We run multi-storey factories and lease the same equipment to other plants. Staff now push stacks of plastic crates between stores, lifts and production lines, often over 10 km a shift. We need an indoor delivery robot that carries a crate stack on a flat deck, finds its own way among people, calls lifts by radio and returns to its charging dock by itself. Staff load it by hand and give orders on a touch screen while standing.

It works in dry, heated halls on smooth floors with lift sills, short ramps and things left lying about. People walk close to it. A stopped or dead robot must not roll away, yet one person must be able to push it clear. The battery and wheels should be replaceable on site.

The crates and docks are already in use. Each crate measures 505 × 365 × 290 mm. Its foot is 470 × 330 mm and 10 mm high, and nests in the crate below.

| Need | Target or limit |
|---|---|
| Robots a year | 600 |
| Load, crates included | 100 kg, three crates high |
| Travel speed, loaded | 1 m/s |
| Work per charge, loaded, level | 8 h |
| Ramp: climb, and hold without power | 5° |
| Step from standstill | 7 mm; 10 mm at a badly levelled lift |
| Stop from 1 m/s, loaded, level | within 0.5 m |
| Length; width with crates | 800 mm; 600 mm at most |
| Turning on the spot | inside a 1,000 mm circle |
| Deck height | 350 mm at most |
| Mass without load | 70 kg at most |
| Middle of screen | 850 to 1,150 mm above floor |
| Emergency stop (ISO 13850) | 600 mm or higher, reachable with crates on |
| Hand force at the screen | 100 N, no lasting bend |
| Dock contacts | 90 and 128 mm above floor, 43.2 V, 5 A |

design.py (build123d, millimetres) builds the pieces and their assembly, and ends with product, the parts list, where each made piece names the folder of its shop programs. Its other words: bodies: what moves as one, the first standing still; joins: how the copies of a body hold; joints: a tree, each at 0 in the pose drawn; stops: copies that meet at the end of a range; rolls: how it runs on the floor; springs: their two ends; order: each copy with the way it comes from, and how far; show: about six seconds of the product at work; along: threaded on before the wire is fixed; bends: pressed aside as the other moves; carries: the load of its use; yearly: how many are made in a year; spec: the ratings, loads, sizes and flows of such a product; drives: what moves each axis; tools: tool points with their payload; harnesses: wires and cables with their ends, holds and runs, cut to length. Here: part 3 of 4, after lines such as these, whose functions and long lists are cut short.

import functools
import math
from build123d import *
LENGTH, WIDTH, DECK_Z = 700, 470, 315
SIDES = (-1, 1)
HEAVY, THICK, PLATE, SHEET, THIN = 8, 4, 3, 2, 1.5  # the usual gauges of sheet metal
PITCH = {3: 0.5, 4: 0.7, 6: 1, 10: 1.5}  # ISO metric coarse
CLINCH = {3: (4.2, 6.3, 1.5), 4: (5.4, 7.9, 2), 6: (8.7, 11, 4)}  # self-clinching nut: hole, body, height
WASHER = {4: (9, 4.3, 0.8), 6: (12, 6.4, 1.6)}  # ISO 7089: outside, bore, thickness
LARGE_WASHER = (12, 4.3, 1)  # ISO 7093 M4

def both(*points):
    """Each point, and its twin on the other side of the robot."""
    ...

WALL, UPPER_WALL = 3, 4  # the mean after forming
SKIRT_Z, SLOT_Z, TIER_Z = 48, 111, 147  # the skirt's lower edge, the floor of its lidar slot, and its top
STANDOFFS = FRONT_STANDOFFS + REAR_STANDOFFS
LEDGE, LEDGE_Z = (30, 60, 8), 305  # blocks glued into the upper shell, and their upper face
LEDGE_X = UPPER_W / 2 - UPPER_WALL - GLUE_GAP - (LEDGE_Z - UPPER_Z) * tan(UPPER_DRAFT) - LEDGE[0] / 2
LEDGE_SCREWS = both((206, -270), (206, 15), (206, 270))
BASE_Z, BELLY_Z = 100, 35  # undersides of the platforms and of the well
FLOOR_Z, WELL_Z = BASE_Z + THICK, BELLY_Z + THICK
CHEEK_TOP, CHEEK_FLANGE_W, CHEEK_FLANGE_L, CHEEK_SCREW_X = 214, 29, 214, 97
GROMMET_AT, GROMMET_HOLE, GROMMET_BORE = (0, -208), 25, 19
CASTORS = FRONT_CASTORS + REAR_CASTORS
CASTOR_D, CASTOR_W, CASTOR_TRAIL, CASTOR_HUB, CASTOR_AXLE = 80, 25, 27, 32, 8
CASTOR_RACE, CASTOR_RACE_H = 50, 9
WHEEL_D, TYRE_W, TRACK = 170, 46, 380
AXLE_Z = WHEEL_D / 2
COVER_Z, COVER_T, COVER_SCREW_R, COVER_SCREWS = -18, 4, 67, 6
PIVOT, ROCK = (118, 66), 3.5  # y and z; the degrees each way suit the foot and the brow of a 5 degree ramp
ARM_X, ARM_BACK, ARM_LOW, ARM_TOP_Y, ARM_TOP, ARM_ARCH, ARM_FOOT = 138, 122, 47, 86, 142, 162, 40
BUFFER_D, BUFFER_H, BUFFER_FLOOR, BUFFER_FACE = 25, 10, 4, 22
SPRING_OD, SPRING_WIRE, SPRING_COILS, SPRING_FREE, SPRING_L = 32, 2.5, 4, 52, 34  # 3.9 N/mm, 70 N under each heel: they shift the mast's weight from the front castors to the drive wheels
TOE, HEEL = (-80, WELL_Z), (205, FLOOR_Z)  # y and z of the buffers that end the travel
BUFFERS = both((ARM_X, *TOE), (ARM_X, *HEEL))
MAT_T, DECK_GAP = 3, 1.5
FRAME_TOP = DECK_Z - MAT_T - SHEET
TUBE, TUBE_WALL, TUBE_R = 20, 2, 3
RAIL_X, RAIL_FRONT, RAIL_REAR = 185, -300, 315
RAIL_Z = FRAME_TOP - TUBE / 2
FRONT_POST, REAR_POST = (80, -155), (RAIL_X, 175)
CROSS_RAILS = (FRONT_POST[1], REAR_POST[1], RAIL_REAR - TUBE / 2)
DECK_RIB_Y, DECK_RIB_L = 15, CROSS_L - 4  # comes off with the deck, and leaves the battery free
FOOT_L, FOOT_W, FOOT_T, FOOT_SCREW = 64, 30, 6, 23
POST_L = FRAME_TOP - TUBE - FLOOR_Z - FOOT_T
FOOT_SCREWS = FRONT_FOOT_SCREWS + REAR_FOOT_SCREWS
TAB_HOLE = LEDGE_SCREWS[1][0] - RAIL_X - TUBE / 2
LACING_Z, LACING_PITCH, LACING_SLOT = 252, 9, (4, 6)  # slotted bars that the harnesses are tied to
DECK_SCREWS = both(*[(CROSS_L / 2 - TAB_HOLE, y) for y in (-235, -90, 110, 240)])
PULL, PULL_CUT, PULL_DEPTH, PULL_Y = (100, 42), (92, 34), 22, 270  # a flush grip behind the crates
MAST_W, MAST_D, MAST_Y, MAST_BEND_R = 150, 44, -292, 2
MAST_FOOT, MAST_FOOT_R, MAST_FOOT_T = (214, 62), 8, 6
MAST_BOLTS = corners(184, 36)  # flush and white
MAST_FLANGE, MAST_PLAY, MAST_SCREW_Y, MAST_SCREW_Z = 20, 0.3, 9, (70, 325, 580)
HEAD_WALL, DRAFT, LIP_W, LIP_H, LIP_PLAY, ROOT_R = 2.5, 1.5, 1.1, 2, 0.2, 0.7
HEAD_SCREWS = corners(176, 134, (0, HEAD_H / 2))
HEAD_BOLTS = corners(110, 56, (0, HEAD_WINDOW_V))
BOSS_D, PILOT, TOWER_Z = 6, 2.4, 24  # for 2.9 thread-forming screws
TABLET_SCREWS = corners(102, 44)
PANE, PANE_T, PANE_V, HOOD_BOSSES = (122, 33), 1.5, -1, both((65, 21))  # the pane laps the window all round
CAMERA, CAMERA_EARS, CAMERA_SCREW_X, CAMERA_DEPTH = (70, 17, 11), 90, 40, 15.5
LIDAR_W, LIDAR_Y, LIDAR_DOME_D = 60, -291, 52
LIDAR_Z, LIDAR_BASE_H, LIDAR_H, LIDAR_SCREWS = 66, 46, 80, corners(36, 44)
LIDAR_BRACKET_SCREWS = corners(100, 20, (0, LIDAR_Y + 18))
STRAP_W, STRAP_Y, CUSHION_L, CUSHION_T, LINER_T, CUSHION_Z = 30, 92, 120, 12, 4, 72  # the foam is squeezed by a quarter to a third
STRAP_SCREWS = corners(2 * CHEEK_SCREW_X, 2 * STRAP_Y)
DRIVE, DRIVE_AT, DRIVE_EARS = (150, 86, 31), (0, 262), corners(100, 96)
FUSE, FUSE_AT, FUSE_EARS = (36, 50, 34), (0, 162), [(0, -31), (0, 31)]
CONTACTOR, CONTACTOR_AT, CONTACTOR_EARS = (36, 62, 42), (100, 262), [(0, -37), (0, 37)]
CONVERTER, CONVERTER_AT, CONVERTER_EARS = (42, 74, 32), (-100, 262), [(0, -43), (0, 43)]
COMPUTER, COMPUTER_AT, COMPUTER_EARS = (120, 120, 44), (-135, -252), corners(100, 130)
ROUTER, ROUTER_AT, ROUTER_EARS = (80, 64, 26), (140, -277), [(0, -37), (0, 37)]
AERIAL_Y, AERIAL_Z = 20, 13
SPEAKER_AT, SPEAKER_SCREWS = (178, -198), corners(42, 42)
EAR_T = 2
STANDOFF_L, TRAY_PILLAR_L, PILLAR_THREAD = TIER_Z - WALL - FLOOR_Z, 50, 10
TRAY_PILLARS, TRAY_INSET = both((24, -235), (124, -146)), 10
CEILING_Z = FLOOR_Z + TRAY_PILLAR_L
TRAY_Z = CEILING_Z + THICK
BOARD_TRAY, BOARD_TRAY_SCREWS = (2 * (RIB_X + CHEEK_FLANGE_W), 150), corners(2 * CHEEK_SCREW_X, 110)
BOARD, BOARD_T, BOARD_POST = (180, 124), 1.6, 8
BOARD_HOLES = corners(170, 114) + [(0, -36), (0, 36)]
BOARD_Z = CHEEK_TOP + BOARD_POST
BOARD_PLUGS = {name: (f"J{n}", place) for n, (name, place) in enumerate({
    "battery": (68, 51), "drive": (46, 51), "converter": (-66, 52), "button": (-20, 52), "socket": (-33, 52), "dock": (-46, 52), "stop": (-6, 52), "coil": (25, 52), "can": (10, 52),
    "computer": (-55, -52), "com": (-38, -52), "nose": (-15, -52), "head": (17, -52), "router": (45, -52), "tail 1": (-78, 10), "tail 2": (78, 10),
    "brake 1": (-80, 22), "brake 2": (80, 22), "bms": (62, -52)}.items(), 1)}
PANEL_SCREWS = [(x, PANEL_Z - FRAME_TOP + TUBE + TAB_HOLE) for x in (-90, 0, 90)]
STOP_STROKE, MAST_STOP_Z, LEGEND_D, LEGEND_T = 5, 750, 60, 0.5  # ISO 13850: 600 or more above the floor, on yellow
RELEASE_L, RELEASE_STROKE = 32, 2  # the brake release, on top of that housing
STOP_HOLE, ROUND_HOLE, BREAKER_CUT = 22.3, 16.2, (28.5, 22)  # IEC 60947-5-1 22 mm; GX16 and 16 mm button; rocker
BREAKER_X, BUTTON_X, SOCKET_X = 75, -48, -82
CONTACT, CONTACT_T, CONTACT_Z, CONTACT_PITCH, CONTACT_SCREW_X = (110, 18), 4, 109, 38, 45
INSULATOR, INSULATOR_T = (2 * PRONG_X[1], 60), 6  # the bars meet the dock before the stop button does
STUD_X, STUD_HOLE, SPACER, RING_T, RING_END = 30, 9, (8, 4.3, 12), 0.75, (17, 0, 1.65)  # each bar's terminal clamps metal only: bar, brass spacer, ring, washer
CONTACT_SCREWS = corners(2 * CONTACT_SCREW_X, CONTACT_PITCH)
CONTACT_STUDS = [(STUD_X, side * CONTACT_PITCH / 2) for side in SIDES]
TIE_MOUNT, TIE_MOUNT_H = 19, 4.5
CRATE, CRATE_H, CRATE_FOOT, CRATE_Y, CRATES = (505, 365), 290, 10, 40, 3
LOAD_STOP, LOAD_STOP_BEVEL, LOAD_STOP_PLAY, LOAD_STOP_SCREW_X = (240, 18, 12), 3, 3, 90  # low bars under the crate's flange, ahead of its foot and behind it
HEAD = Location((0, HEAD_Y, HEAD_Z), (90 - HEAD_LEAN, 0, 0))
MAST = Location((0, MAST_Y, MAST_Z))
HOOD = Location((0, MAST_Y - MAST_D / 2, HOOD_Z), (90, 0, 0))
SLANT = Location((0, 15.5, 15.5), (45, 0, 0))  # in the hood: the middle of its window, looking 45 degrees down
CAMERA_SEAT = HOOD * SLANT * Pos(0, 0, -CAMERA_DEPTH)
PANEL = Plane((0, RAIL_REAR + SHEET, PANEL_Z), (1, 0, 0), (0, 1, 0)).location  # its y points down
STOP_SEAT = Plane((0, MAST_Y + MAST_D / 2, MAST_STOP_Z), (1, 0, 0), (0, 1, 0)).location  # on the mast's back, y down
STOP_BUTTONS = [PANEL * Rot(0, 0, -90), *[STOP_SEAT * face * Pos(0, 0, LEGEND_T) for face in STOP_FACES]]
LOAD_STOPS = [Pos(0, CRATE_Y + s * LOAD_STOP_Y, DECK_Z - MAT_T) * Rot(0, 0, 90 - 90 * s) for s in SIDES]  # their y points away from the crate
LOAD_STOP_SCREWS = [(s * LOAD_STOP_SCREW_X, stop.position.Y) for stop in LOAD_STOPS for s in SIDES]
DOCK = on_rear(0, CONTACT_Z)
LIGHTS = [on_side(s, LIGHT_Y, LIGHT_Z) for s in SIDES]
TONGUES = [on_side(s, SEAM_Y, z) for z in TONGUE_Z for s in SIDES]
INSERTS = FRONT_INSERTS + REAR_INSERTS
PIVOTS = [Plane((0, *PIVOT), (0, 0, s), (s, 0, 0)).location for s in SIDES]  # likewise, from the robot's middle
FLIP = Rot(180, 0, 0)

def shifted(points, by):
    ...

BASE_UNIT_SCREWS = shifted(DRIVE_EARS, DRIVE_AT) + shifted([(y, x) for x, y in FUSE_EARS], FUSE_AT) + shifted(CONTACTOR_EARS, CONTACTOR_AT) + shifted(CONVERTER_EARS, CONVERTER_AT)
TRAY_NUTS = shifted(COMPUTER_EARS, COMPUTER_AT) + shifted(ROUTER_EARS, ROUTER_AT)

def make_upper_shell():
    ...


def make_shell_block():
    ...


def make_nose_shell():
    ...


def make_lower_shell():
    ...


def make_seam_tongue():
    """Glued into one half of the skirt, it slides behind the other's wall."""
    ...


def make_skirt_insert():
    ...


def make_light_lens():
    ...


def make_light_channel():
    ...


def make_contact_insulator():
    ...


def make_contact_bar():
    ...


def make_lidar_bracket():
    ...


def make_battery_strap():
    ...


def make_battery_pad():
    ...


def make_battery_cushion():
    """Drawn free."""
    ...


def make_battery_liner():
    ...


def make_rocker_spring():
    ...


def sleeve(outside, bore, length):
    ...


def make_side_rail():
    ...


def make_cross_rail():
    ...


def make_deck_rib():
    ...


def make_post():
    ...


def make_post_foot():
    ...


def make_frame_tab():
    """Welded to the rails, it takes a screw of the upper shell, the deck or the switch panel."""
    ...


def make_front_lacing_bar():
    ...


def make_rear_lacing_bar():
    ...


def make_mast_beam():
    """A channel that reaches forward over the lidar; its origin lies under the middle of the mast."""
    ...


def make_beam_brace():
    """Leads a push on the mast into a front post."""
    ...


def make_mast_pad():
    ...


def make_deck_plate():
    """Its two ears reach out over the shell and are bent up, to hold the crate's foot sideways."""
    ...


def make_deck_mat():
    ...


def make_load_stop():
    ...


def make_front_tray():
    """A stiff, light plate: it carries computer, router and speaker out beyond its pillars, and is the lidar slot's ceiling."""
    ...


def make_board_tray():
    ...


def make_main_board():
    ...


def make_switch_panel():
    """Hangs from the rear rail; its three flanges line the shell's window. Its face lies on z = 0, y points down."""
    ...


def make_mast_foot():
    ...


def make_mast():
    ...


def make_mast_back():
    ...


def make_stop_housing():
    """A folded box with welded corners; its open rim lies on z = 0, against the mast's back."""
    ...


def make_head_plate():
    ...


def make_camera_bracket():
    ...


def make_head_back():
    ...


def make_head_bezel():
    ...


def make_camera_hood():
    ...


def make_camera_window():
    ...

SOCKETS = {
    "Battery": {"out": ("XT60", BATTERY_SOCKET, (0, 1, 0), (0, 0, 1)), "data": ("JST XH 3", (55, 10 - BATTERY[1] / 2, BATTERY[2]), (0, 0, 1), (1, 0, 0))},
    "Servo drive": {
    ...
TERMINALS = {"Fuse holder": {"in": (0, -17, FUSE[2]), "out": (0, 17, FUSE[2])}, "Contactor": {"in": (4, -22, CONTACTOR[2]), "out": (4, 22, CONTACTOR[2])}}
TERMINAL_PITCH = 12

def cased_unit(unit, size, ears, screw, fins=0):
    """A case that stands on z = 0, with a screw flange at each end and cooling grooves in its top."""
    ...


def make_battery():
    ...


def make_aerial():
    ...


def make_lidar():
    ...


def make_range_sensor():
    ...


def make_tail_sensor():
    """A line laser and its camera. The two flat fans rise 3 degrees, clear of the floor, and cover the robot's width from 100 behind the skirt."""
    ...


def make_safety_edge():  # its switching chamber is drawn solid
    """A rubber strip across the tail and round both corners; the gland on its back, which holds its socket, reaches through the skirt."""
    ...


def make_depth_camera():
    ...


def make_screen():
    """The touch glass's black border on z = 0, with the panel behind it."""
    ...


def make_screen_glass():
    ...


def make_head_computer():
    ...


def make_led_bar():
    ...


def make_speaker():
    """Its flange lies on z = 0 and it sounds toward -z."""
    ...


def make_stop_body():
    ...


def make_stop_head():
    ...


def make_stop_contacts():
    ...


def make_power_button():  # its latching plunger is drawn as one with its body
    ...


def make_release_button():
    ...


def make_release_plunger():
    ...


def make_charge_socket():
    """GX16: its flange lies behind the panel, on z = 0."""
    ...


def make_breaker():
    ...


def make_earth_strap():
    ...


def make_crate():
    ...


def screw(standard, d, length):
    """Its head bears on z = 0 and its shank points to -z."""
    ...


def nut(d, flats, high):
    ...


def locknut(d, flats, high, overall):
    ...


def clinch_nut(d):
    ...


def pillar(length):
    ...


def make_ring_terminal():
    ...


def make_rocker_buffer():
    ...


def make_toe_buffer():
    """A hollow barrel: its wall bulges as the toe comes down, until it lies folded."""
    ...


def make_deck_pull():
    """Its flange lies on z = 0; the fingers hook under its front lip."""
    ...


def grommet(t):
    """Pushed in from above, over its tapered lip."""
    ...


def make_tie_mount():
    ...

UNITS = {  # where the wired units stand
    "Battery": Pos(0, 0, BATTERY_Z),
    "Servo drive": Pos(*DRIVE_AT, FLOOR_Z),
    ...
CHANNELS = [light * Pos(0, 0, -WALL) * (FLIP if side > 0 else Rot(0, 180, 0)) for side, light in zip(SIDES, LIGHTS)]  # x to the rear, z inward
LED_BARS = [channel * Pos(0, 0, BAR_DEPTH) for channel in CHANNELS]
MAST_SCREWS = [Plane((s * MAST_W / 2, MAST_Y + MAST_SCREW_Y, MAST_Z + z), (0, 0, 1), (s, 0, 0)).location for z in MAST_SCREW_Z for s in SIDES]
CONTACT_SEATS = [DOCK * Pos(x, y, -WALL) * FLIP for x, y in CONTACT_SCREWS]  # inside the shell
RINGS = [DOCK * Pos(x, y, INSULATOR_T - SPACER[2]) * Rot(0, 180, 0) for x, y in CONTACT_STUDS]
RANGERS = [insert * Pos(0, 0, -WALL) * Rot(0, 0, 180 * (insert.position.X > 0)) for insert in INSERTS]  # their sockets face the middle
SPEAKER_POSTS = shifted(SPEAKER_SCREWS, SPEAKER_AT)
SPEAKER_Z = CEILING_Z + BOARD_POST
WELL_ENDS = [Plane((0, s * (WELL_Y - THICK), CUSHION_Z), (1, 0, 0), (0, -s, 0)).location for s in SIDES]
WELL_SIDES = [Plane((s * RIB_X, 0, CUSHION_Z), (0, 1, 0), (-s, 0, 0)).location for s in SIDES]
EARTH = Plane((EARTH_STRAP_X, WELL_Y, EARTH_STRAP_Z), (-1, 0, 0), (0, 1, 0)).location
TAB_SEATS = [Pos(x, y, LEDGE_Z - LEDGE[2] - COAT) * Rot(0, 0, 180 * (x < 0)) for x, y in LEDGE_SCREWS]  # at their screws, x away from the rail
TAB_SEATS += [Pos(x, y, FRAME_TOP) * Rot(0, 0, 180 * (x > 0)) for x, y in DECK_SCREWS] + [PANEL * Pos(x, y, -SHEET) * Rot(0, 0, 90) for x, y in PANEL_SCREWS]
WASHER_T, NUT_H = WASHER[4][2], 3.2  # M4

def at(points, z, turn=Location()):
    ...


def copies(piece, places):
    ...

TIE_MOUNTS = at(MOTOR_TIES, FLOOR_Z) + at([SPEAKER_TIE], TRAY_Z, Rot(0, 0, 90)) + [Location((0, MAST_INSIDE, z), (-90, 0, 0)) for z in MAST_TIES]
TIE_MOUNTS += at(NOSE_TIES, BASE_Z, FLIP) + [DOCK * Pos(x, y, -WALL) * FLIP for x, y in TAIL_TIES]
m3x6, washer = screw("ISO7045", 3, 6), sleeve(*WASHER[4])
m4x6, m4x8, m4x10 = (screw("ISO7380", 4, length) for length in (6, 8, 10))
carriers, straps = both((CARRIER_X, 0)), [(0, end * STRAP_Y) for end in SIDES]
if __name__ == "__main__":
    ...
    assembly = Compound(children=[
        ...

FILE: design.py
        *copies(make_toe_buffer(), [Pos(place) for place in BUFFERS[:2]]),  # Toe buffer
        *copies(make_rocker_buffer(), [Pos(place) for place in BUFFERS[2:]]),  # Rocker buffer
        *copies(m4x8, [Pos(x, y, z + BUFFER_FLOOR) for x, y, z in BUFFERS]),  # Buffer screw
        *copies(make_rocker_spring(), [Pos(place) for place in both((ARM_X, *HEEL))]),  # Rocker spring
        UNITS["Lidar"] * make_lidar(),  # Lidar-1
        UNITS["Lidar"] * make_lidar_bracket(),  # Lidar bracket-1
        *copies(m3x6, at(shifted(LIDAR_SCREWS, (0, LIDAR_Y)), LIDAR_Z - SHEET, FLIP)),  # Lidar screw
        *copies(m4x6, at(LIDAR_BRACKET_SCREWS, BASE_Z - SHEET, FLIP)),  # Bracket screw
        Pos(*GROMMET_AT, BASE_Z) * grommet(THICK),  # Base grommet-1
        EARTH * make_earth_strap(),  # Antistatic strap-1
        EARTH * Pos(0, 0, 2) * m4x6,  # Earth screw-1
        UNITS["Battery"] * make_battery(),  # Battery-1
        *copies(make_battery_pad(), at(straps, WELL_Z, Rot(0, 0, 90))),  # Battery pad
        *copies(make_battery_strap(), at(straps, CHEEK_TOP)),  # Battery strap
        *copies(make_battery_cushion(), at(straps, CHEEK_TOP - CUSHION_T) + WELL_ENDS),  # Battery cushion
        *copies(make_battery_liner(), WELL_SIDES),  # Battery liner
        *copies(screw("ISO7380", 4, 16), at(STRAP_SCREWS, CHEEK_TOP + THICK)),  # Strap screw
        UNITS["Servo drive"] * cased_unit("Servo drive", DRIVE, DRIVE_EARS, 4),  # Servo drive-1
        UNITS["Fuse holder"] * cased_unit("Fuse holder", FUSE, FUSE_EARS, 4),  # Fuse holder-1
        UNITS["Contactor"] * cased_unit("Contactor", CONTACTOR, CONTACTOR_EARS, 4),  # Contactor-1
        UNITS["Converter"] * cased_unit("Converter", CONVERTER, CONVERTER_EARS, 4, fins=6),  # Converter-1
        *copies(m4x6, at(BASE_UNIT_SCREWS, FLOOR_Z + EAR_T)),  # Unit screw
        Location() * make_nose_shell(),  # Nose shell-1
        Location() * make_lower_shell(),  # Lower shell-1
        *copies(make_seam_tongue(), [tongue * Pos(0, 0, -2 * WALL) for tongue in TONGUES]),  # Seam tongue
        *copies(pillar(STANDOFF_L), at(STANDOFFS, FLOOR_Z)),  # Shell standoff
        *copies(washer, at(STANDOFFS, TIER_Z)),  # Skirt washer
        *copies(m4x10, at(STANDOFFS, TIER_Z + WASHER_T)),  # Skirt screw
        *copies(washer, at(STANDOFFS, BASE_Z, FLIP)),  # Standoff washer
        *copies(m4x10, at(STANDOFFS, BASE_Z - WASHER_T, FLIP)),  # Standoff screw
        *copies(make_skirt_insert(), [insert * Pos(0, 0, -WALL) for insert in INSERTS]),  # Skirt insert
        *copies(make_range_sensor(), RANGERS[:2]),  # Range sensor
        *copies(make_tail_sensor(), RANGERS[2:]),  # Tail sensor
        Location() * make_safety_edge(),  # Safety edge-1
        *copies(make_light_lens(), [light * Pos(0, 0, -WALL) for light in LIGHTS]),  # Light lens
        *copies(make_light_channel(), CHANNELS),  # Light channel
        *copies(make_led_bar(), LED_BARS),  # LED bar
        DOCK * make_contact_insulator(),  # Contact insulator-1
        *copies(make_contact_bar(), [DOCK * Pos(0, s * CONTACT_PITCH / 2, INSULATOR_T) for s in SIDES]),  # Contact bar
        *copies(screw("ISO10642", 4, 25), [DOCK * Pos(x, y, INSULATOR_T + CONTACT_T) for x, y in CONTACT_SCREWS + CONTACT_STUDS]),  # Contact screw
        *copies(sleeve(*LARGE_WASHER), CONTACT_SEATS),  # Contact washer
        *copies(sleeve(*SPACER), [ring * FLIP for ring in RINGS]),  # Terminal spacer
        *copies(make_ring_terminal(), RINGS),  # Ring terminal
        *copies(washer, [ring * Pos(0, 0, RING_T) for ring in RINGS]),  # Terminal washer
        *copies(locknut(4, 7, NUT_H, 5), [seat * Pos(0, 0, LARGE_WASHER[2]) for seat in CONTACT_SEATS] + [ring * Pos(0, 0, RING_T + WASHER_T) for ring in RINGS]),  # Contact locknut
        *copies(pillar(TRAY_PILLAR_L), at(TRAY_PILLARS, FLOOR_Z)),  # Tray pillar
        *copies(m4x10, at(TRAY_PILLARS, BASE_Z, FLIP) + at(TRAY_PILLARS, TRAY_Z)),  # Pillar screw
        Pos(0, 0, CEILING_Z) * make_front_tray(),  # Front tray-1
        Pos(*GROMMET_AT, CEILING_Z) * grommet(THICK),  # Tray grommet-1
        *copies(clinch_nut(3), at(TRAY_NUTS, CEILING_Z, FLIP)),  # Tray nut
        UNITS["Computer"] * cased_unit("Computer", COMPUTER, COMPUTER_EARS, 3, fins=18),  # Computer-1
        UNITS["Router"] * cased_unit("Router", ROUTER, ROUTER_EARS, 3),  # Router-1
        *copies(make_aerial(), [UNITS["Router"] * Pos(ROUTER[0] / 2, s * AERIAL_Y, AERIAL_Z) for s in SIDES]),  # Aerial
        Pos(*SPEAKER_AT, SPEAKER_Z) * make_speaker(),  # Speaker-1
        *copies(screw("ISO7045", 3, 8), at(TRAY_NUTS, TRAY_Z + EAR_T) + at(SPEAKER_POSTS, SPEAKER_Z + 1)),  # Tray screw
        Pos(0, 0, CHEEK_TOP) * make_board_tray(),  # Board tray-1
        *copies(m4x8, at(BOARD_TRAY_SCREWS, CHEEK_TOP + THIN)),  # Board tray screw
        *copies(sleeve(CLINCH[3][0], 3, BOARD_POST), at(BOARD_HOLES, CHEEK_TOP) + at(SPEAKER_POSTS, CEILING_Z)),  # Clinch standoff
        Pos(0, 0, BOARD_Z) * make_main_board(),  # Main board-1
        *copies(m3x6, at(BOARD_HOLES, BOARD_Z + BOARD_T)),  # Board screw
        *copies(make_side_rail(), at(both((RAIL_X, (RAIL_FRONT + RAIL_REAR) / 2)), RAIL_Z, Rot(0, 0, 90))),  # Side rail

        *copies(make_cross_rail(), [Pos(0, y, RAIL_Z) for y in CROSS_RAILS]),  # Cross rail
        *copies(make_post(), at(both(FRONT_POST, REAR_POST), FLOOR_Z + FOOT_T + POST_L / 2, Rot(0, 90, 0))),  # Post
        *copies(make_post_foot(), at(both(FRONT_POST), FLOOR_Z) + at(both(REAR_POST), FLOOR_Z, Rot(0, 0, 90))),  # Post foot
        *copies(make_frame_tab(), [seat * Pos(-TAB_HOLE, 0, -THICK) for seat in TAB_SEATS]),  # Frame tab
        Pos(0, FRONT_POST[1], LACING_Z) * make_front_lacing_bar(),  # Front lacing bar-1
        Pos(0, REAR_POST[1], LACING_Z) * make_rear_lacing_bar(),  # Rear lacing bar-1
        Pos(0, MAST_Y, FRAME_TOP) * make_mast_beam(),  # Mast beam-1
        *copies(make_beam_brace(), [Plane((x, y - TUBE / 2, FRAME_TOP - PLATE), (0, -1, 0), (-1, 0, 0)).location for x, y in both(FRONT_POST)]),  # Beam brace
        *copies(clinch_nut(6), at(shifted(MAST_BOLTS, (0, MAST_Y)), FRAME_TOP - PLATE, FLIP)),  # Beam nut
        *copies(sleeve(*WASHER[6]), at(FOOT_SCREWS, BASE_Z, FLIP)),  # Foot washer
        *copies(screw("ISO7380", 6, 12), at(FOOT_SCREWS, BASE_Z - WASHER[6][2], FLIP)),  # Foot screw
        PANEL * make_switch_panel(),  # Switch panel-1
        *copies(m4x6, [PANEL * Pos(x, y) for x, y in PANEL_SCREWS]),  # Panel screw
        *copies(make_stop_body(), STOP_BUTTONS),  # Stop button body
        *copies(make_stop_head(), STOP_BUTTONS),  # Stop button head
        *copies(sleeve(29, 22, 6), [button * Pos(0, 0, -SHEET) * FLIP for button in STOP_BUTTONS]),  # Stop button nut
        *copies(make_stop_contacts(), STOP_BUTTONS),  # Stop button contacts
        *copies(sleeve(LEGEND_D, STOP_HOLE, LEGEND_T), [button * FLIP for button in STOP_BUTTONS[1:]]),  # Stop legend
        UNITS["Release button"] * make_release_button(),  # Release button-1
        UNITS["Release button"] * make_release_plunger(),  # Release plunger-1
        UNITS["Release button"] * Pos(0, 0, -THIN) * FLIP * Rot(0, 0, 90) * nut(16, 18, 3),  # Release button nut-1
        PANEL * Pos(BUTTON_X, 0) * make_power_button(),  # Power button-1
        PANEL * Pos(BUTTON_X, 0, -SHEET) * FLIP * nut(16, 18, 3),  # Power button nut-1
        PANEL * Pos(SOCKET_X, 0, -SHEET) * make_charge_socket(),  # Charge socket-1
        PANEL * Pos(SOCKET_X, 0) * nut(16, 18, 2),  # Charge socket nut-1
        PANEL * Pos(BREAKER_X, 0) * make_breaker(),  # Breaker-1
        Location() * make_upper_shell(),  # Upper shell-1
        *copies(make_shell_block(), [Pos(math.copysign(LEDGE_X, x), y, LEDGE_Z) * Rot(0, 0, 180 * (x < 0)) for x, y in LEDGE_SCREWS]),  # Shell block
        *copies(screw("ISO7380", 4, 16), at(LEDGE_SCREWS, LEDGE_Z + WASHER_T)),  # Shell screw
        *copies(washer, at(LEDGE_SCREWS, LEDGE_Z)),  # Shell washer
        Pos(0, 0, FRAME_TOP) * make_deck_plate(),  # Deck plate-1
        Pos(0, DECK_RIB_Y, RAIL_Z) * make_deck_rib(),  # Deck rib-1
        *copies(m4x6, at(DECK_SCREWS, FRAME_TOP + SHEET)),  # Deck screw
        Pos(0, 0, DECK_Z - MAT_T) * make_deck_mat(),  # Deck mat-1
        Pos(0, PULL_Y, FRAME_TOP + SHEET) * make_deck_pull(),  # Deck pull-1
        *copies(make_load_stop(), LOAD_STOPS),  # Load stop
        *copies(screw("ISO10642", 4, 16), at(LOAD_STOP_SCREWS, DECK_Z - MAT_T + LOAD_STOP[2])),  # Load stop screw
        *copies(clinch_nut(4), at(LOAD_STOP_SCREWS, FRAME_TOP, FLIP)),  # Deck nut
        Pos(0, MAST_Y, FRAME_TOP) * make_mast_pad(),  # Mast pad-1
        MAST * Pos(0, 0, -MAST_FOOT_T) * make_mast_foot(),  # Mast foot-1
        *copies(screw("ISO10642", 6, 20), [MAST * Pos(x, y) for x, y in MAST_BOLTS]),  # Mast bolt
        MAST * make_mast(),  # Mast-1
        MAST * make_mast_back(),  # Mast back-1
        STOP_SEAT * make_stop_housing(),  # Stop housing-1
        *copies(m3x6, MAST_SCREWS),  # Mast screw
        *copies(clinch_nut(3), [place * Pos(0, 0, -2 * THIN - MAST_PLAY) * FLIP for place in MAST_SCREWS]),  # Mast nut
        *copies(make_tie_mount(), TIE_MOUNTS),  # Tie mount
        HEAD * Pos(0, 0, -THICK) * make_head_plate(),  # Head plate-1
        CAMERA_SEAT * Pos(0, 0, -PLATE) * make_camera_bracket(),  # Camera bracket-1
        CAMERA_SEAT * make_depth_camera(),  # Depth camera-1
        *copies(m3x6, [CAMERA_SEAT * Pos(s * CAMERA_SCREW_X, 0, EAR_T) for s in SIDES]),  # Camera screw
        HOOD * make_camera_hood(),  # Camera hood-1
        HOOD * SLANT * Pos(0, PANE_V, -HEAD_WALL - PANE_T) * make_camera_window(),  # Camera window-1
        *copies(screw("TAPPING", 2.9, 9.5), [HOOD * Pos(x, y, -THIN) * FLIP for x, y in HOOD_BOSSES]),  # Hood screw
        HEAD * make_head_back(),  # Head back-1
        *copies(m4x8, [HEAD * Pos(x, y, HEAD_WALL + WASHER_T) for x, y in HEAD_BOLTS]),  # Head bolt
        *copies(washer, [HEAD * Pos(x, y, HEAD_WALL) for x, y in HEAD_BOLTS]),  # Head washer
        UNITS["Head computer"] * make_head_computer(),  # Head computer-1
        *copies(screw("TAPPING", 2.9, 8), [UNITS["Head computer"] * Pos(x, y, BOARD_T) for x, y in TABLET_SCREWS]),  # Head computer screw
        HEAD * make_head_bezel(),  # Head bezel-1
        UNITS["Screen"] * make_screen(),  # Screen-1
        UNITS["Screen"] * make_screen_glass(),  # Screen glass-1
        *copies(screw("TAPPING", 2.9, 9.5), [HEAD * Pos(x, y, TOWER_Z - 2) * FLIP for x, y in HEAD_SCREWS]),  # Head screw
        *copies(make_crate(), [Pos(0, CRATE_Y, DECK_Z + k * (CRATE_H - CRATE_FOOT)) for k in range(CRATES)]),  # Crate
    ])


# ---------------------------------------------------------------- pieces
def made(name, material, finish, **more):
    return {name: {"folder": name.lower().replace(" ", "_"), "material": material, "finish": finish, **more}}


def bought(unit, material, finish, grams, **more):
    return {"bought": unit, "material": material, "finish": finish, "grams": grams, **more}


def thread(d, start, end, male=False, pitch=None, where=(0, 0)):
    return {"male": male, "d": d, "pitch": pitch or PITCH[d], "from": [*where, start], "to": [*where, end]}


STEEL, SOFT_STEEL, ALUMINIUM = "mild steel S235", "steel DC01", "aluminium 6061-T6"
WHITE, WHITE_PAINT, BLACK_PAINT = "#f4f2f4 plastic", "#f4f2f4 paint", "black paint"
HUB_WHEEL = "6.5 inch servo hub motor wheel 36 V 200 W, 7 N m rated, 18 N m peak, 4096 count encoder, IP65, with spring-applied brake 16 N m, 36 V 18 W"
CASTOR = "80 mm AGV plate castor, polyurethane, double ball race, 100 high, 75 kg"
STOP_BUTTON = "mushroom stop switch for a 22.3 hole, short body with plug, latching, turn to release, two NC contacts 48 V DC 2 A"
POWER_BUTTON = "stainless on-off button switch M16, latching, 3 A"
RELEASE_BUTTON = "stainless push button switch M16 with plug, momentary, one NO and one NC contact 48 V DC 2 A"
CHARGE_SOCKET = "round charging socket M16, two poles, 125 V 7 A"
WIFI = "Wi-Fi and LoRa router 12 V 4 W, two LAN ports, with two aerials"
TOUCHSCREEN = "7 inch capacitive touchscreen 1024 x 600, with bonded cover glass and mounting tape"
STANDARD = {  # machine screws that get no locknut come with a locking patch on their thread
    "STUD M6x18": ["Castor stud"], "ISO7089 M6": ["Castor washer", "Foot washer"], "ISO7040 M6": ["Castor nut"], "ISO4017 M6x12": ["Castor bolt"], "ISO4762 M6x25": ["Cap screw"],
    "ISO7380 M6x12": ["Foot screw"], "ISO7380 M4x16": ["Strap screw", "Shell screw"], "ISO7380 M4x10": ["Skirt screw", "Standoff screw", "Pillar screw"],
    "ISO7380 M4x8": ["Board tray screw", "Buffer screw", "Head bolt"], "ISO7380 M4x6": ["Bracket screw", "Earth screw", "Unit screw", "Panel screw"],
    "ISO7045 M3x6": ["Lidar screw", "Board screw", "Mast screw", "Camera screw"], "ISO7045 M3x8": ["Tray screw"],
    "ISO10642 M4x25": ["Contact screw"], "ISO10511 M4": ["Contact locknut"],
    "ISO7089 M4": ["Terminal washer", "Standoff washer", "Skirt washer", "Shell washer", "Head washer"],
    "TAPPING 2.9x9.5": ["Hood screw", "Head screw"], "TAPPING 2.9x8": ["Head computer screw"],
    "CLINCH M3": ["Tray nut", "Mast nut"], "CLINCH M4": ["Cheek nut", "Deck nut"], "CLINCH M6": ["Beam nut"], "STANDOFF M3x8": ["Clinch standoff"],
}
PIECES = {
    **made("Upper shell", "ABS", WHITE),
    **made("Shell block", "ABS", WHITE),
    **made("Lower shell", "ABS", WHITE),
    **made("Nose shell", "ABS", WHITE),
    **made("Seam tongue", "ABS", WHITE),
    **made("Skirt insert", "acrylic", "#2a262c plastic"),  # passes infrared
    **made("Light lens", "acrylic", "#d8ffff plastic"),
    **made("Light channel", "PC", "white plastic"),
    **made("Contact insulator", "acetal (POM)", "black plastic"),
    **made("Contact bar", "copper", "nickel"),
    **made("Base plate", STEEL, BLACK_PAINT),
    **made("Cheek", STEEL, BLACK_PAINT),
    **made("Gusset", STEEL, BLACK_PAINT),
    **made("Knee", STEEL, BLACK_PAINT),
    **made("Cross rib", STEEL, BLACK_PAINT),
    **made("Inner lug", STEEL, BLACK_PAINT),
    **made("Outer lug", STEEL, BLACK_PAINT),
    **made("Nose guard", STEEL, BLACK_PAINT),
    **made("Tail guard", STEEL, BLACK_PAINT),
    **made("Lidar bracket", SOFT_STEEL, BLACK_PAINT),
    **made("Battery strap", STEEL, "zinc steel"),
    **made("Battery pad", "rubber EPDM", "black rubber"),
    **made("Battery cushion", "foam", "black rubber"),
    **made("Battery liner", "foam", "black rubber"),
    **made("Rocker arm", "structural steel S355", BLACK_PAINT),
    **made("Rocker spring", "spring steel", "blackened steel"),
    **made("Pivot boss", STEEL, BLACK_PAINT),
    **made("Castor pad", STEEL, BLACK_PAINT),
    **made("Wheel carrier", STEEL, BLACK_PAINT),
    **made("Axle cap", ALUMINIUM, "aluminium"),
    **made("Side rail", STEEL, BLACK_PAINT),
    **made("Cross rail", STEEL, BLACK_PAINT),
    **made("Post", STEEL, BLACK_PAINT),
    **made("Post foot", STEEL, BLACK_PAINT),
    **made("Frame tab", STEEL, BLACK_PAINT),
    **made("Front lacing bar", STEEL, BLACK_PAINT),
    **made("Rear lacing bar", STEEL, BLACK_PAINT),
    **made("Mast beam", STEEL, BLACK_PAINT),
    **made("Beam brace", STEEL, BLACK_PAINT),
    **made("Mast pad", "aluminium 5052-H32", BLACK_PAINT),
    **made("Deck plate", STEEL, BLACK_PAINT),
    **made("Deck rib", STEEL, BLACK_PAINT),
    **made("Deck mat", "rubber NBR", "#26233a rubber"),
    **made("Load stop", "aluminium 6063-T6", BLACK_PAINT),
    **made("Front tray", "aluminium 5052-H32", WHITE_PAINT),
    **made("Board tray", SOFT_STEEL, "zinc steel"),
    **made("Main board", "FR4", "green"),
    **made("Switch panel", STEEL, "yellow paint"),
    **made("Mast foot", STEEL, WHITE_PAINT),
    **made("Mast", STEEL, WHITE_PAINT),
    **made("Mast back", SOFT_STEEL, WHITE_PAINT),
    **made("Stop housing", SOFT_STEEL, WHITE_PAINT),
    **made("Head plate", STEEL, WHITE_PAINT),
    **made("Camera bracket", STEEL, WHITE_PAINT),
    **made("Head back", "ABS", WHITE),
    **made("Head bezel", "ABS", WHITE),
    **made("Camera hood", "ABS", WHITE),
    **made("Camera window", "acrylic", "#141416 plastic"),  # passes infrared
    "Hub axle": bought(HUB_WHEEL, "steel", "steel", 160),
    "Hub stator": bought(HUB_WHEEL, "electrical steel", "steel", 800),
    "Hub winding": bought(HUB_WHEEL, "copper", "copper", 420),
    "Hub sensor board": bought(HUB_WHEEL, "FR4", "green plastic", 12),
    "Hub rotor": bought(HUB_WHEEL, "aluminium", BLACK_PAINT, 490),
    "Hub magnet ring": bought(HUB_WHEEL, "steel and NdFeB", "nickel", 420),
    "Hub cover": bought(HUB_WHEEL, "aluminium", "aluminium", 180),
    "Hub code ring": bought(HUB_WHEEL, "hard ferrite", "black ferrite", 6),
    "Hub bearing 6003": bought(HUB_WHEEL, "bearing steel", "steel", 39),
    "Hub bearing 6002": bought(HUB_WHEEL, "bearing steel", "steel", 30),
    "Hub seal": bought(HUB_WHEEL, "rubber NBR", "black rubber", 3),
    "Hub screw": bought(HUB_WHEEL, "steel", "zinc steel", 1.4),
    "Hub brake": bought(HUB_WHEEL, "steel", "zinc steel", 1250),
    "Hub brake disc": bought(HUB_WHEEL, "friction lining", "#4a4038 plastic", 50),
    "Tyre": bought(HUB_WHEEL, "rubber", "black rubber", 360),
    "Castor plate": bought(CASTOR, "zinc steel", "zinc steel", 153),
    "Castor fork": bought(CASTOR, "zinc steel", "zinc steel", 194),
    "Castor wheel": bought(CASTOR, "rubber", "#303034 rubber", 99),
    "Pivot bush": bought("flanged composite bush 12 x 14 x 12, flange 20", "mild steel strip with sintered bronze and PTFE lining", "tin-plated steel", 4.9),
    "Pivot screw": bought("shoulder screw 12 x 60, M10, ISO 7379, 12.9, with locking patch", "alloy steel 12.9", "blackened steel", 75.7, threads=[thread(10, -3, -16, True)]),
    "Rocker buffer": bought("rubber buffer 25 x 10 with moulded-in steel washer, screw hole M4", "rubber", "black rubber", 6),
    "Toe buffer": bought("hollow rubber buffer 25 x 22, high damping, progressive, 50 N at 10 mm, with moulded-in steel washer, screw hole M4", "rubber", "black rubber", 7),
    "Battery": bought("LiFePO4 battery pack 38.4 V 25 Ah, 12S, with protection board (BMS), thermistor, charge counter on isolated CAN, XT60 socket and handle", "cased cells", "#2c5aa0 plastic", 8600),
    "Servo drive": bought("two-channel hub servo drive 24-48 V, 15 A rated and 30 A peak a channel, isolated CAN, soft start", "aluminium", "dark grey paint", 430),
    "Fuse holder": bought("two-pole fuse holder 58 V DC with 30 A fuse and return link, screw terminals", "PA6", "grey plastic", 70),
    "Contactor": bought("two-pole DC contactor 48 V 40 A, coil 12 V 2 W, mirror contact, screw terminals", "PA6", "black plastic", 160),
    "Converter": bought("DC-DC converter 30-60 V to 12 V 8 A, with enable input", "aluminium", "aluminium", 190),
    "Computer": bought("fanless industrial navigation computer 12 V 25 W", "aluminium", "dark grey paint", 750),
    "Router": bought(WIFI, "steel", "black paint", 170),
    "Aerial": bought(WIFI, "TPE", "black plastic", 9),
    "Speaker": bought("2 inch voice speaker 4 ohm 5 W", "zinc steel", "zinc steel", 106),
    "Lidar": bought("single-plane lidar 905 nm, 25 m, 270 degrees, Ethernet, 12 V 2 W", "PC", "#1c161c plastic", 170, threads=[thread(3, 0, 6, where=p) for p in LIDAR_SCREWS]),
    "Range sensor": bought("infrared time-of-flight range sensor, 1.5 m, 45 degrees, 3.3 V 0.1 W, pulse output, with adhesive gasket", "PC", "black plastic", 4),
    "Tail sensor": bought("solid-state line laser range sensor, flat fan of 100 degrees in 160 points, 25 to 500 mm, 3.3 V 0.4 W, serial output, with adhesive gasket", "PC", "black plastic", 6),
    "Safety edge": bought("self-adhesive safety edge switch 14 x 9, 470 long, closes at 25 N, 8k2 end resistor, with socket", "rubber EPDM", "black rubber", 50),
    "Depth camera": bought("3D depth camera module 79 x 63 degrees, USB 5 V 2 W", "aluminium", "black paint", 30),
    "Head computer": bought("Android control board 12 V 10 W, Ethernet, 40-way display and touch port", "FR4", "green plastic", 60),
    "Screen": bought(TOUCHSCREEN, "LCD module", "#1e1e28 plastic", 130),
    "Screen glass": bought(TOUCHSCREEN, "LCD module", "#b8aed8 plastic", 50),
    "LED bar": bought("rigid LED light bar 380 x 20, 12 V 4 W, cool white", "aluminium", "white plastic", 35),
    "Stop button body": bought(STOP_BUTTON, "PA6", "black plastic", 14, threads=[thread(22, -13, -0.5, True, 1.5)]),
    "Stop button head": bought(STOP_BUTTON, "PA6", "red plastic", 14),
    "Stop button nut": bought(STOP_BUTTON, "PA6", "grey plastic", 4, threads=[thread(22, 0, 6, pitch=1.5)]),
    "Stop button contacts": bought(STOP_BUTTON, "PA6", "grey plastic", 28),
    "Stop legend": bought("yellow emergency stop disc 60 for a 22.3 hole", "PVC", "yellow plastic", 2),
    "Power button": bought(POWER_BUTTON, "stainless steel 304", "stainless steel", 16, threads=[thread(16, 0, -15, True, 1)]),
    "Power button nut": bought(POWER_BUTTON, "nickel brass", "nickel", 2.4, threads=[thread(16, 0, 3, pitch=1)]),
    "Release button": bought(RELEASE_BUTTON, "stainless steel 304", "stainless steel", 16, threads=[thread(16, 0, -15, True, 1)]),
    "Release plunger": bought(RELEASE_BUTTON, "stainless steel 304", "stainless steel", 3),
    "Release button nut": bought(RELEASE_BUTTON, "nickel brass", "nickel", 2.4, threads=[thread(16, 0, 3, pitch=1)]),
    "Charge socket": bought(CHARGE_SOCKET, "zinc alloy, nickel plated", "nickel", 12, threads=[thread(16, 0, 11.5, True, 1)]),
    "Charge socket nut": bought(CHARGE_SOCKET, "brass, nickel plated", "nickel", 1.4, threads=[thread(16, 0, 2, pitch=1)]),
    "Breaker": bought("rocker switch and circuit breaker, 2-pole, 25 A 50 V DC, snap-in, cut-out 28.5 x 22", "PA66", "black plastic", 25),
    "Antistatic strap": bought("antistatic drag strap 20 x 75", "rubber", "black rubber", 4),
    **{name: bought(f"brass hexagon pillar M4 x {length}, tapped at both ends", "brass", "brass", grams, threads=[thread(4, 0, PILLAR_THREAD), thread(4, length, length - PILLAR_THREAD)])
       for name, length, grams in (("Shell standoff", STANDOFF_L, 12.8), ("Tray pillar", TRAY_PILLAR_L, 16.4))},
    "Contact washer": bought("large or penny washer ISO7093 M4, 12 x 1, zinc steel", "mild steel", "zinc steel", 0.8),
    "Terminal spacer": bought("round spacer M4 x 12, bore 4.3, outside 8, nickel-plated brass", "brass", "nickel", 3.6),
    "Ring terminal": bought("insulated ring lug M4 for 0.5 to 1.5 mm2", "copper, tinned", "tin", 0.6),
    "Deck pull": bought("flush pocket pull 100 x 42, snap-in for 2 mm sheet, cut-out 92 x 34", "PA6", "black plastic", 20),
    "Base grommet": bought("push-in rubber grommet for a 25 mm hole, bore 19, 4 mm panel", "rubber", "black rubber", 3),
    "Tray grommet": bought("push-in rubber grommet for a 25 mm hole, bore 19, 4 mm panel", "rubber", "black rubber", 3),
    "Tie mount": bought("self-adhesive cable tie mount 19 x 19", "PA6", "white plastic", 1),
    "Crate": bought("stacking crate 505 x 365 x 290", "PP", "#3f52bc plastic", 1700, prop=True),
    "Mast bolt": {"bought": "ISO10642 M6x20", "finish": WHITE_PAINT},
    "Deck screw": {"bought": "ISO7380 M4x6", "finish": "blackened steel"},
    "Load stop screw": {"bought": "ISO10642 M4x16", "finish": "blackened steel"},
    **{name: {"bought": size} for size, names in STANDARD.items() for name in names},
}


# ---------------------------------------------------------------- bodies, joints and joins
def some(name, *numbers):
    return [f"{name}-{n}" for n in numbers]


def run(name, last, first=1):
    return some(name, *range(first, last + 1))


def joined(how, host, *others):
    return [[other, host, how] for other in others]


HANDS = {1: "right", 2: "left"}  # the robot's own; 1 lies at -x
HUB_FIXED = ("Hub axle", "Hub stator", "Hub winding", "Hub sensor board", "Hub brake")
HUB_TURNING = ("Hub rotor", "Hub magnet ring", "Hub cover", "Hub code ring", "Hub bearing 6003", "Hub bearing 6002", "Hub seal", "Hub brake disc", "Tyre")


def hub_fixed(n):
    return [f"{name}-{n}" for name in HUB_FIXED]


def hub_turning(n):
    return [f"{name}-{n}" for name in HUB_TURNING] + run("Hub screw", n * COVER_SCREWS, (n - 1) * COVER_SCREWS + 1)


def pair(name, n):
    """The two copies that belong to side or end n."""
    return some(name, 2 * n - 1, 2 * n)


def four(name, n):
    return run(name, 4 * n, 4 * n - 3)


def castor(n):
    return [f"Castor {part}-{n}" for part in ("plate", "fork", "wheel")]


BODIES = {"chassis": ["Base plate-1"]}
JOINTS, STOPS, SPRINGS = [], [], []
for (n, hand), side in zip(HANDS.items(), SIDES):
    BODIES[f"{hand} rocker"] = [*[f"{name}-{n}" for name in ("Rocker arm", "Pivot boss", "Castor pad", "Wheel carrier", "Axle cap")], *some("Pivot bush", n, n + 2),
                                *four("Cap screw", n), *hub_fixed(n), f"Castor plate-{n + 2}", *four("Castor washer", n + 2), *four("Castor bolt", n)]
    BODIES[f"{hand} wheel"] = hub_turning(n)
    JOINTS += [
        {"name": f"{hand} rocker", "type": "hinge", "on": "chassis", "moves": f"{hand} rocker", "at": [side * ARM_X, *PIVOT], "axis": [1, 0, 0],
         "range": [-ROCK, ROCK], "holds_by": "load"},  # the floor under its two wheels sets it
        {"name": f"{hand} wheel", "type": "hinge", "on": f"{hand} rocker", "moves": f"{hand} wheel", "at": [side * TRACK / 2, 0, AXLE_Z], "axis": [1, 0, 0]},
    ]
    STOPS += [{"joint": f"{hand} rocker", "at": degrees, "between": [f"Rocker arm-{n}", f"{buffer}-{n}"]} for degrees, buffer in ((ROCK, "Toe buffer"), (-ROCK, "Rocker buffer"))]
    SPRINGS.append({"copy": f"Rocker spring-{n}", "from": ["chassis", [side * ARM_X, *HEEL]], "to": [f"{hand} rocker", [side * ARM_X, HEEL[0], FLOOR_Z + SPRING_L]]})
for n, ((x, y), body) in enumerate(zip(CASTORS, ["chassis", "chassis", "right rocker", "left rocker"]), 1):
    BODIES[f"castor fork {n}"], BODIES[f"castor wheel {n}"] = [f"Castor fork-{n}"], [f"Castor wheel-{n}"]
    JOINTS += [
        {"name": f"castor swivel {n}", "type": "hinge", "on": body, "moves": f"castor fork {n}", "at": [x, y, BASE_Z - CASTOR_RACE_H], "axis": [0, 0, 1]},
        {"name": f"castor roll {n}", "type": "hinge", "on": f"castor fork {n}", "moves": f"castor wheel {n}", "at": [x, y + CASTOR_TRAIL, CASTOR_D / 2], "axis": [1, 0, 0]},
    ]
# A stop button latches at the end of its stroke, and a turn lets its own spring push it out again
for n, (name, button) in enumerate(zip(("rear stop button", "right stop button", "left stop button"), STOP_BUTTONS), 1):
    BODIES[name] = [f"Stop button head-{n}"]
    JOINTS.append({"name": name, "type": "slide", "on": "chassis", "moves": name, "at": list((button * Pos(0, 0, 11)).position), "axis": list(-Plane(button).z_dir), "range": [0, STOP_STROKE]})
BODIES["brake release"] = ["Release plunger-1"]
JOINTS.append({"name": "brake release", "type": "slide", "on": "chassis", "moves": "brake release", "at": list(UNITS["Release button"].position), "axis": [0, 0, -1], "range": [0, RELEASE_STROKE]})

SKIRT_SENSORS = run("Range sensor", 2) + run("Tail sensor", 2)
RAIL_TABS = run("Frame tab", len(LEDGE_SCREWS + DECK_SCREWS))
PANEL_TABS = run("Frame tab", len(TAB_SEATS), len(RAIL_TABS) + 1)
JOINS = [
    # MIG fillets on base, rockers and frame, stitches under the deck, TIG on the mast
    *joined("weld", "Base plate-1", *run("Cheek", 2), *run("Gusset", 4), *run("Knee", 4), *run("Cross rib", 2), *run("Inner lug", 2), *run("Outer lug", 2), "Nose guard-1", *run("Tail guard", 2)),
    *[join for n in HANDS for join in joined("weld", f"Rocker arm-{n}", f"Pivot boss-{n}", f"Wheel carrier-{n}", f"Castor pad-{n}")],
    *[join for n in (1, 2) for join in joined("weld", f"Cross rib-{n}", *pair("Gusset", n), *pair("Knee", n))],
    *[join for n in HANDS for join in joined("weld", f"Side rail-{n}", *run("Cross rail", 3), *RAIL_TABS[n - 1::2])],
    *joined("weld", "Cross rail-1", "Post-1", "Post-2", "Mast beam-1"),
    *joined("weld", "Cross rail-3", *PANEL_TABS),
    *[join for n in HANDS for join in joined("weld", f"Beam brace-{n}", f"Post-{n}", "Mast beam-1")],
    ["Deck rib-1", "Deck plate-1", "weld"],
    ["Post-3", "Side rail-1", "weld"], ["Post-4", "Side rail-2", "weld"],
    *[[f"Post foot-{n}", f"Post-{n}", "weld"] for n in range(1, 5)],
    *joined("weld", "Front lacing bar-1", "Post-1", "Post-2"),
    *joined("weld", "Rear lacing bar-1", "Post-3", "Post-4"),
    *joined("weld", "Mast-1", "Mast foot-1", "Head plate-1", "Camera bracket-1"),
    ["Stop housing-1", "Mast back-1", "weld"],
    *joined("press", "Base plate-1", *run("Castor stud", 8)),
    *[join for n in HANDS for join in joined("press", f"Cheek-{n}", *run("Cheek nut", 8)[n - 1::2])],
    *joined("press", "Mast beam-1", *run("Beam nut", 4)),
    *joined("press", "Deck plate-1", *run("Deck nut", 4)),
    *joined("press", "Mast back-1", *run("Mast nut", 6)),
    *joined("press", "Front tray-1", *run("Tray nut", 6), *run("Clinch standoff", 10, 7)),
    *joined("press", "Board tray-1", *run("Clinch standoff", 6)),
    *[join for n in HANDS for join in joined("press", f"Pivot boss-{n}", *some("Pivot bush", n, n + 2))],
    ["Breaker-1", "Switch panel-1", "snap"], ["Deck pull-1", "Deck plate-1", "snap"],
    # acrylic adhesive round the panes, under the tongues and behind the blocks, which a jig sets from the shell's outside; a dab of silicone at each end of the LED bars
    *joined("glue", "Nose shell-1", *pair("Skirt insert", 1), *pair("Seam tongue", 1)),
    *joined("glue", "Lower shell-1", *pair("Skirt insert", 2), *pair("Seam tongue", 2), *run("Light lens", 2)),
    *joined("glue", "Upper shell-1", *run("Shell block", 6)),
    ["Camera window-1", "Camera hood-1", "glue"],
    *[[f"LED bar-{n}", f"Light channel-{n}", "glue"] for n in HANDS],
    # these stick on with double-sided tape, and peel off for service
    *joined("glue", "Lower shell-1", *run("Light channel", 2), *some("Tie mount", 10, 11), "Safety edge-1"),
    *[[sensor, f"Skirt insert-{n}", "glue"] for n, sensor in enumerate(SKIRT_SENSORS, 1)],
    *joined("glue", "Base plate-1", *run("Battery pad", 2), *pair("Battery cushion", 2), *some("Tie mount", 1, 2, 8, 9)),
    *[[f"Battery cushion-{n}", f"Battery strap-{n}", "glue"] for n in (1, 2)],
    *[[f"Battery liner-{n}", f"Cheek-{n}", "glue"] for n in HANDS],
    ["Tie mount-3", "Front tray-1", "glue"],
    *joined("glue", "Mast-1", *run("Tie mount", 7, 4)),
    ["Deck mat-1", "Deck plate-1", "glue"],
    ["Screen-1", "Head bezel-1", "glue"],
    ["Crate-1", "Deck mat-1", "rests"], ["Crate-2", "Crate-1", "rests"], ["Crate-3", "Crate-2", "rests"],
]


# ---------------------------------------------------------------- order of assembly
ABOVE, BELOW, FRONT, BEHIND = (0, 0, 1), (0, 0, -1), (0, -1, 0), (0, 1, 0)


def point(place, xyz):
    return [round(v, 3) for v in (place * Pos(*xyz)).position]


def way(place, xyz=ABOVE):
    return [round(v, 6) for v in (place * Pos(*xyz)).position - place.position]


def put(names, start=ABOVE, travel=40):
    return {"put": [names] if isinstance(names, str) else names, "from": list(start), "travel": travel}


def group(name, first, *steps):
    return {"group": name, "steps": [{"put": [first]}, *steps]}


def round_forks(names):
    """Castor fasteners come up beside the fork."""
    return [{"put": names[first::2], "path": [[0, 0, -14], [side * 15, 0, 0], [0, 0, -100]]} for first, side in enumerate(SIDES)]


def rocker_steps(n):
    """The rocker is pressed down on its spring between its lugs; its wheel goes in from below."""
    name, outward, inward = f"{HANDS[n]} rocker", way(PIVOTS[n - 1]), way(PIVOTS[n - 1], BELOW)
    return [
        group(name, f"Rocker arm-{n}",
              put(f"Pivot boss-{n}", outward), put([f"Wheel carrier-{n}", f"Castor pad-{n}"], BELOW, 60), put(f"Pivot bush-{n}", inward), put(f"Pivot bush-{n + 2}", outward)),
        put(f"@{name}", travel=180), put(f"Pivot screw-{n}", outward, 110),
        put(hub_fixed(n) + hub_turning(n), BELOW, 140), put(f"Axle cap-{n}", BELOW, 60), put(four("Cap screw", n), BELOW, 70),
    ]


def skirt_steps(end):
    """What both halves of the skirt get on the bench: 1 is the nose."""
    return [
        *[step for n in (2 * end - 1, 2 * end) for step in (
            put(f"Skirt insert-{n}", way(INSERTS[n - 1])), put(SKIRT_SENSORS[n - 1], way(INSERTS[n - 1], BELOW)), put(f"Seam tongue-{n}", way(TONGUES[n - 1], BELOW)))],
        put(four("Shell standoff", end), BELOW, 100), put(four("Skirt washer", end)), put(four("Skirt screw", end)),
    ]


def into_housing(name, off):
    """In through the stop housing's open side, and then onto its button."""
    return {"put": [name], "path": [list(off), [0, -100, 0]]}


ORDER = [
    {"put": ["Base plate-1"]},
    put(run("Castor stud", 8)),
    *[group(f"cheek {n}", f"Cheek-{n}", put(run("Cheek nut", 8)[n - 1::2], BELOW)) for n in HANDS],
    put(run("Inner lug", 2), travel=80), put(run("Outer lug", 2), travel=80), put("Nose guard-1", FRONT), put(run("Tail guard", 2), BEHIND),
    put(run("Cross rib", 2), BELOW, 80), put(run("Gusset", 4) + run("Knee", 4), BELOW, 80), *[put(f"@cheek {n}", travel=100) for n in HANDS],
    put(run("Toe buffer", 2) + run("Rocker buffer", 2), travel=80), put(run("Buffer screw", 4), travel=80), put(run("Rocker spring", 2)),
    *rocker_steps(1), *rocker_steps(2),
    *[put(castor(n), BELOW, 110) for n in range(1, 5)],
    *round_forks(run("Castor washer", 16)), *round_forks(run("Castor nut", 8) + run("Castor bolt", 8)),
    put("Base grommet-1"), put("Antistatic strap-1", BEHIND), put("Earth screw-1", BEHIND),
    put(run("Battery pad", 2) + pair("Battery cushion", 2) + run("Battery liner", 2) + run("Tie mount", 2), travel=200), put(some("Tie mount", 8, 9), BELOW, 100),
    put(["Servo drive-1", "Fuse holder-1", "Contactor-1", "Converter-1"], travel=130), put(run("Unit screw", len(BASE_UNIT_SCREWS))),
    put(run("Tray pillar", 4)), put(four("Pillar screw", 1), BELOW, 80),
    group("front tray", "Front tray-1",
          put(run("Tray nut", 6) + run("Clinch standoff", 10, 7), BELOW), put(["Tray grommet-1", "Tie mount-3"]),
          put(["Computer-1", "Speaker-1"]), put(["Router-1", *run("Aerial", 2)]), put(run("Tray screw", 10), travel=60)),
    put("@front tray", travel=100), put(four("Pillar screw", 2)),
    group("beam", "Mast beam-1", put(run("Beam nut", 4), BELOW)),
    group("frame", "Side rail-1",
          put(run("Cross rail", 3), (1, 0, 0)), put("Side rail-2", (1, 0, 0)), put("@beam", FRONT), put(RAIL_TABS), put(PANEL_TABS, BELOW),
          put(run("Post", 4), BELOW), put(run("Post foot", 4), BELOW), put(run("Beam brace", 2), FRONT, 170), put(["Front lacing bar-1", "Rear lacing bar-1"], BEHIND)),
    put("@frame", travel=200), put(run("Foot washer", 8), BELOW), put(run("Foot screw", 8), BELOW),
    group("switch panel", "Switch panel-1",
          put(["Power button-1", "Breaker-1"], BEHIND, 60), put(["Power button nut-1", "Charge socket-1"], FRONT), put("Charge socket nut-1", BEHIND)),
    put("@switch panel", BEHIND, 100), put(run("Panel screw", 3), BEHIND),
    put("Battery-1", travel=280),
    *[step for n in (1, 2) for step in (group(f"strap {n}", f"Battery strap-{n}", put(f"Battery cushion-{n}", BELOW)), put(f"@strap {n}", travel=120))],
    put(run("Strap screw", 4), travel=120),
    group("board tray", "Board tray-1", put(run("Clinch standoff", 6), BELOW), put("Main board-1"), put(run("Board screw", 6))),
    put("@board tray", travel=100), put(run("Board tray screw", 4)),
    # Each half of the skirt slides on from outside until it meets its guards, and is held by four screws from below. The lidar goes in after the nose.
    group("nose", "Nose shell-1", *skirt_steps(1)),
    group("tail", "Lower shell-1",
          *[step for n in HANDS for step in (
              group(f"light {n}", f"Light channel-{n}", put(f"LED bar-{n}", BEHIND, 400)),
              put(f"@light {n}", way(CHANNELS[n - 1])), put(f"Light lens-{n}", way(LIGHTS[n - 1])))],
          *skirt_steps(2), put(["Contact insulator-1", "Safety edge-1"], way(DOCK)), put(run("Contact bar", 2), way(DOCK)), put(run("Contact screw", 6), way(DOCK)),
          *[put(names, way(DOCK, BELOW)) for names in (run("Contact washer", 4) + run("Terminal spacer", 2) + some("Tie mount", 10, 11),
                                                       run("Ring terminal", 2), run("Terminal washer", 2), run("Contact locknut", 6))]),
    put("@nose", FRONT, 270), put("@tail", BEHIND, 460), put(run("Standoff washer", 8), BELOW, 100), put(run("Standoff screw", 8), BELOW, 100),
    group("lidar", "Lidar bracket-1", put("Lidar-1", travel=60), put(run("Lidar screw", 4), BELOW)),
    put("@lidar", BELOW, 120), put(run("Bracket screw", 4), BELOW),
    group("mast", "Mast-1", put("Mast foot-1", BELOW), put("Camera bracket-1"), put("Head plate-1", way(HEAD)), put(run("Tie mount", 7, 4), BEHIND, 60)),
    put("Mast pad-1"), put("@mast"), put(run("Mast bolt", 4)),
    put("Depth camera-1", way(CAMERA_SEAT)), put(run("Camera screw", 2), way(CAMERA_SEAT)),
    group("hood", "Camera hood-1", put("Camera window-1", way(CAMERA_SEAT, BELOW))),
    put("@hood", FRONT), put(run("Hood screw", 2), BEHIND, 60),
    put("Head back-1", way(HEAD)), put(run("Head washer", 4), way(HEAD)), put(run("Head bolt", 4), way(HEAD)),
    put("Head computer-1", way(HEAD)), put(run("Head computer screw", 4), way(HEAD)),
    group("bezel", "Head bezel-1", put(["Screen-1", "Screen glass-1"], way(HEAD))),
    put("@bezel", way(HEAD)), put(run("Head screw", 4), way(HEAD, BELOW)),

    group("mast back", "Mast back-1", put("Stop housing-1", BEHIND), put(some("Mast nut", 1, 3, 5), (1, 0, 0), 20), put(some("Mast nut", 2, 4, 6), (-1, 0, 0), 20),
          *[step for n, side in zip(HANDS, SIDES) for step in (
              put(f"Stop legend-{n}", (side, 0, 0)), put([f"Stop button {part}-{n + 1}" for part in ("body", "head")], (side, 0, 0), 60),
              into_housing(f"Stop button nut-{n + 1}", (-side * 20, 0, 0)), into_housing(f"Stop button contacts-{n + 1}", (-side * 10, 0, 0)))],
          put(["Release button-1", "Release plunger-1"]), into_housing("Release button nut-1", (0, 0, -36))),
    put("@mast back", BEHIND), put(some("Mast screw", 1, 3, 5), (-1, 0, 0)), put(some("Mast screw", 2, 4, 6), (1, 0, 0)),
    group("upper shell", "Upper shell-1", put(run("Shell block", 6), BELOW, 170)),
    {"put": ["@upper shell"], "path": [[0, 0, 200], [0, -40, 0], [0, 0, 750]]},  # over the mast
    put(run("Shell washer", 6)), put(run("Shell screw", 6)),
    put(["Stop button body-1", "Stop button head-1"], BEHIND, 60), put("Stop button nut-1", FRONT), put("Stop button contacts-1", FRONT),
    group("deck", "Deck plate-1", put("Deck rib-1", BELOW), put(run("Deck nut", 4), BELOW), put("Deck mat-1"), put("Deck pull-1"),
          put(run("Load stop", 2)), put(run("Load stop screw", 4))),
    {"put": ["@deck"], "path": [[0, 0, 40], [0, LENGTH, 0]]}, put(run("Deck screw", 8)),
    *[put(crate) for crate in run("Crate", CRATES)],
]


# ---------------------------------------------------------------- wiring
# VBAT   38.4 V, 17 A rated: battery, 30 A fuse, breaker, main board; from there contactor and servo drive (15 A), converter (2 A),
#        both brakes (1.1 A, then held open at half of that) and, on a fuse of its own, their release.
#        It is charged at 43.2 V, 5 A from the socket or the dock contacts, each sensed, and behind its diode on the board; the board switches the dock's
#        current off before the robot leaves. The pack reports its charge by the BMS harness.
# +12V   converter, 8 A, enabled by the power button; fused on the board for computer 2.1 A, head 0.9 A, router 0.4 A, lidar 0.2 A, lights and coil 0.9 A.
# +3V3   on the board: controller, inertial sensor, CAN and RS-232, the two range sensors by the Nose harness, and the two tail sensors and the safety edge by the
#        Tail harnesses. The robot turns on the spot, and backs up only to dock, at 0.1 m/s; a pressed or broken edge stops it.
# +5V    from the drive to the encoders, and over USB to the depth camera.
# Each hub motor with its encoder and Hall sensors: one channel of the servo drive; its brake: the board; both by its Motor harness.
# The three stop buttons lie in series in two circuits, by the Stop and Mast harnesses: one feeds the contactor's coil, the other the brakes' coils.
#        Any of them, or any loss of power, cuts the drive and lets the brakes close within 0.1 s, whatever the controller does.
# The release button, by the Mast harness, opens the brakes straight from the battery for as long as it is held, and breaks the contactor's circuit.
#        It needs neither converter nor controller, and works with the stop buttons pressed; a pack that has shut down needs the charging cable.
# The Stop, Mast and brake leads end at the board in latching JST XA plugs, each kind with a pin count of its own, so none of them swaps with an XH lead.
# Lidar and depth camera: the computer, by Lidar data and Mast. Screen: the head computer, which reaches the computer through the router.
def on_board(name):
    return {"board": "Main board-1", "ref": BOARD_PLUGS[name][0], "keyed": f"labelled {BOARD_PLUGS[name][0]}, as on the board"}


def end(copy, by, place, xyz, out, row=(1, 0, 0), **more):
    return {"on": copy, "by": by, "at": point(place, xyz), "out": way(place, out), "row": way(place, row), **more}


def plug(unit, name, n=1, **more):
    place = UNITS[unit] if unit in UNITS else {"LED bar": LED_BARS, "Range sensor": RANGERS, "Tail sensor": RANGERS[2:], "Stop button contacts": STOP_BUTTONS}[unit][n - 1]
    return end(f"{unit}-{n}", SOCKETS[unit][name][0], place, *SOCKETS[unit][name][1:], **more)


def terminal(unit, name):
    return end(f"{unit}-1", "ferrule", UNITS[unit], TERMINALS[unit][name], ABOVE, pitch=TERMINAL_PITCH)


def breaker_poles(row):
    return end("Breaker-1", "spade 6.3", PANEL, (BREAKER_X, row * TERMINAL_PITCH / 2, -33), BELOW, pitch=TERMINAL_PITCH + 2)


def laced(post, bridge, d, along=BEHIND):
    """A bundle d across, tied to the lacing bar between these posts; its bridges count from the middle."""
    return {"tie": f"{'Front' if post == FRONT_POST else 'Rear'} lacing bar-1", "at": [bridge * LACING_PITCH, post[1], LACING_Z + THICK + d / 2], "along": list(along)}


def tied(n, d):
    """A bundle d across, tied to this tie mount."""
    return {"tie": f"Tie mount-{n}", "at": point(TIE_MOUNTS[n - 1], (0, 0, TIE_MOUNT_H + d / 2)), "along": way(TIE_MOUNTS[n - 1], BEHIND)}


def wires(size, amps, *cores, a="a", b="b", first=1, to=None):
    """From pin first of a onward, to the same pins of b or to those from pin to onward; each core is a net and a colour."""
    return [[net, f"{a}.{first + k}", f"{b}.{(to or first) + k}", f"{size} {colour}", amps] for k, (net, colour) in enumerate(cores)]


def supply(net):
    return (net, "red"), ("GND", "black")
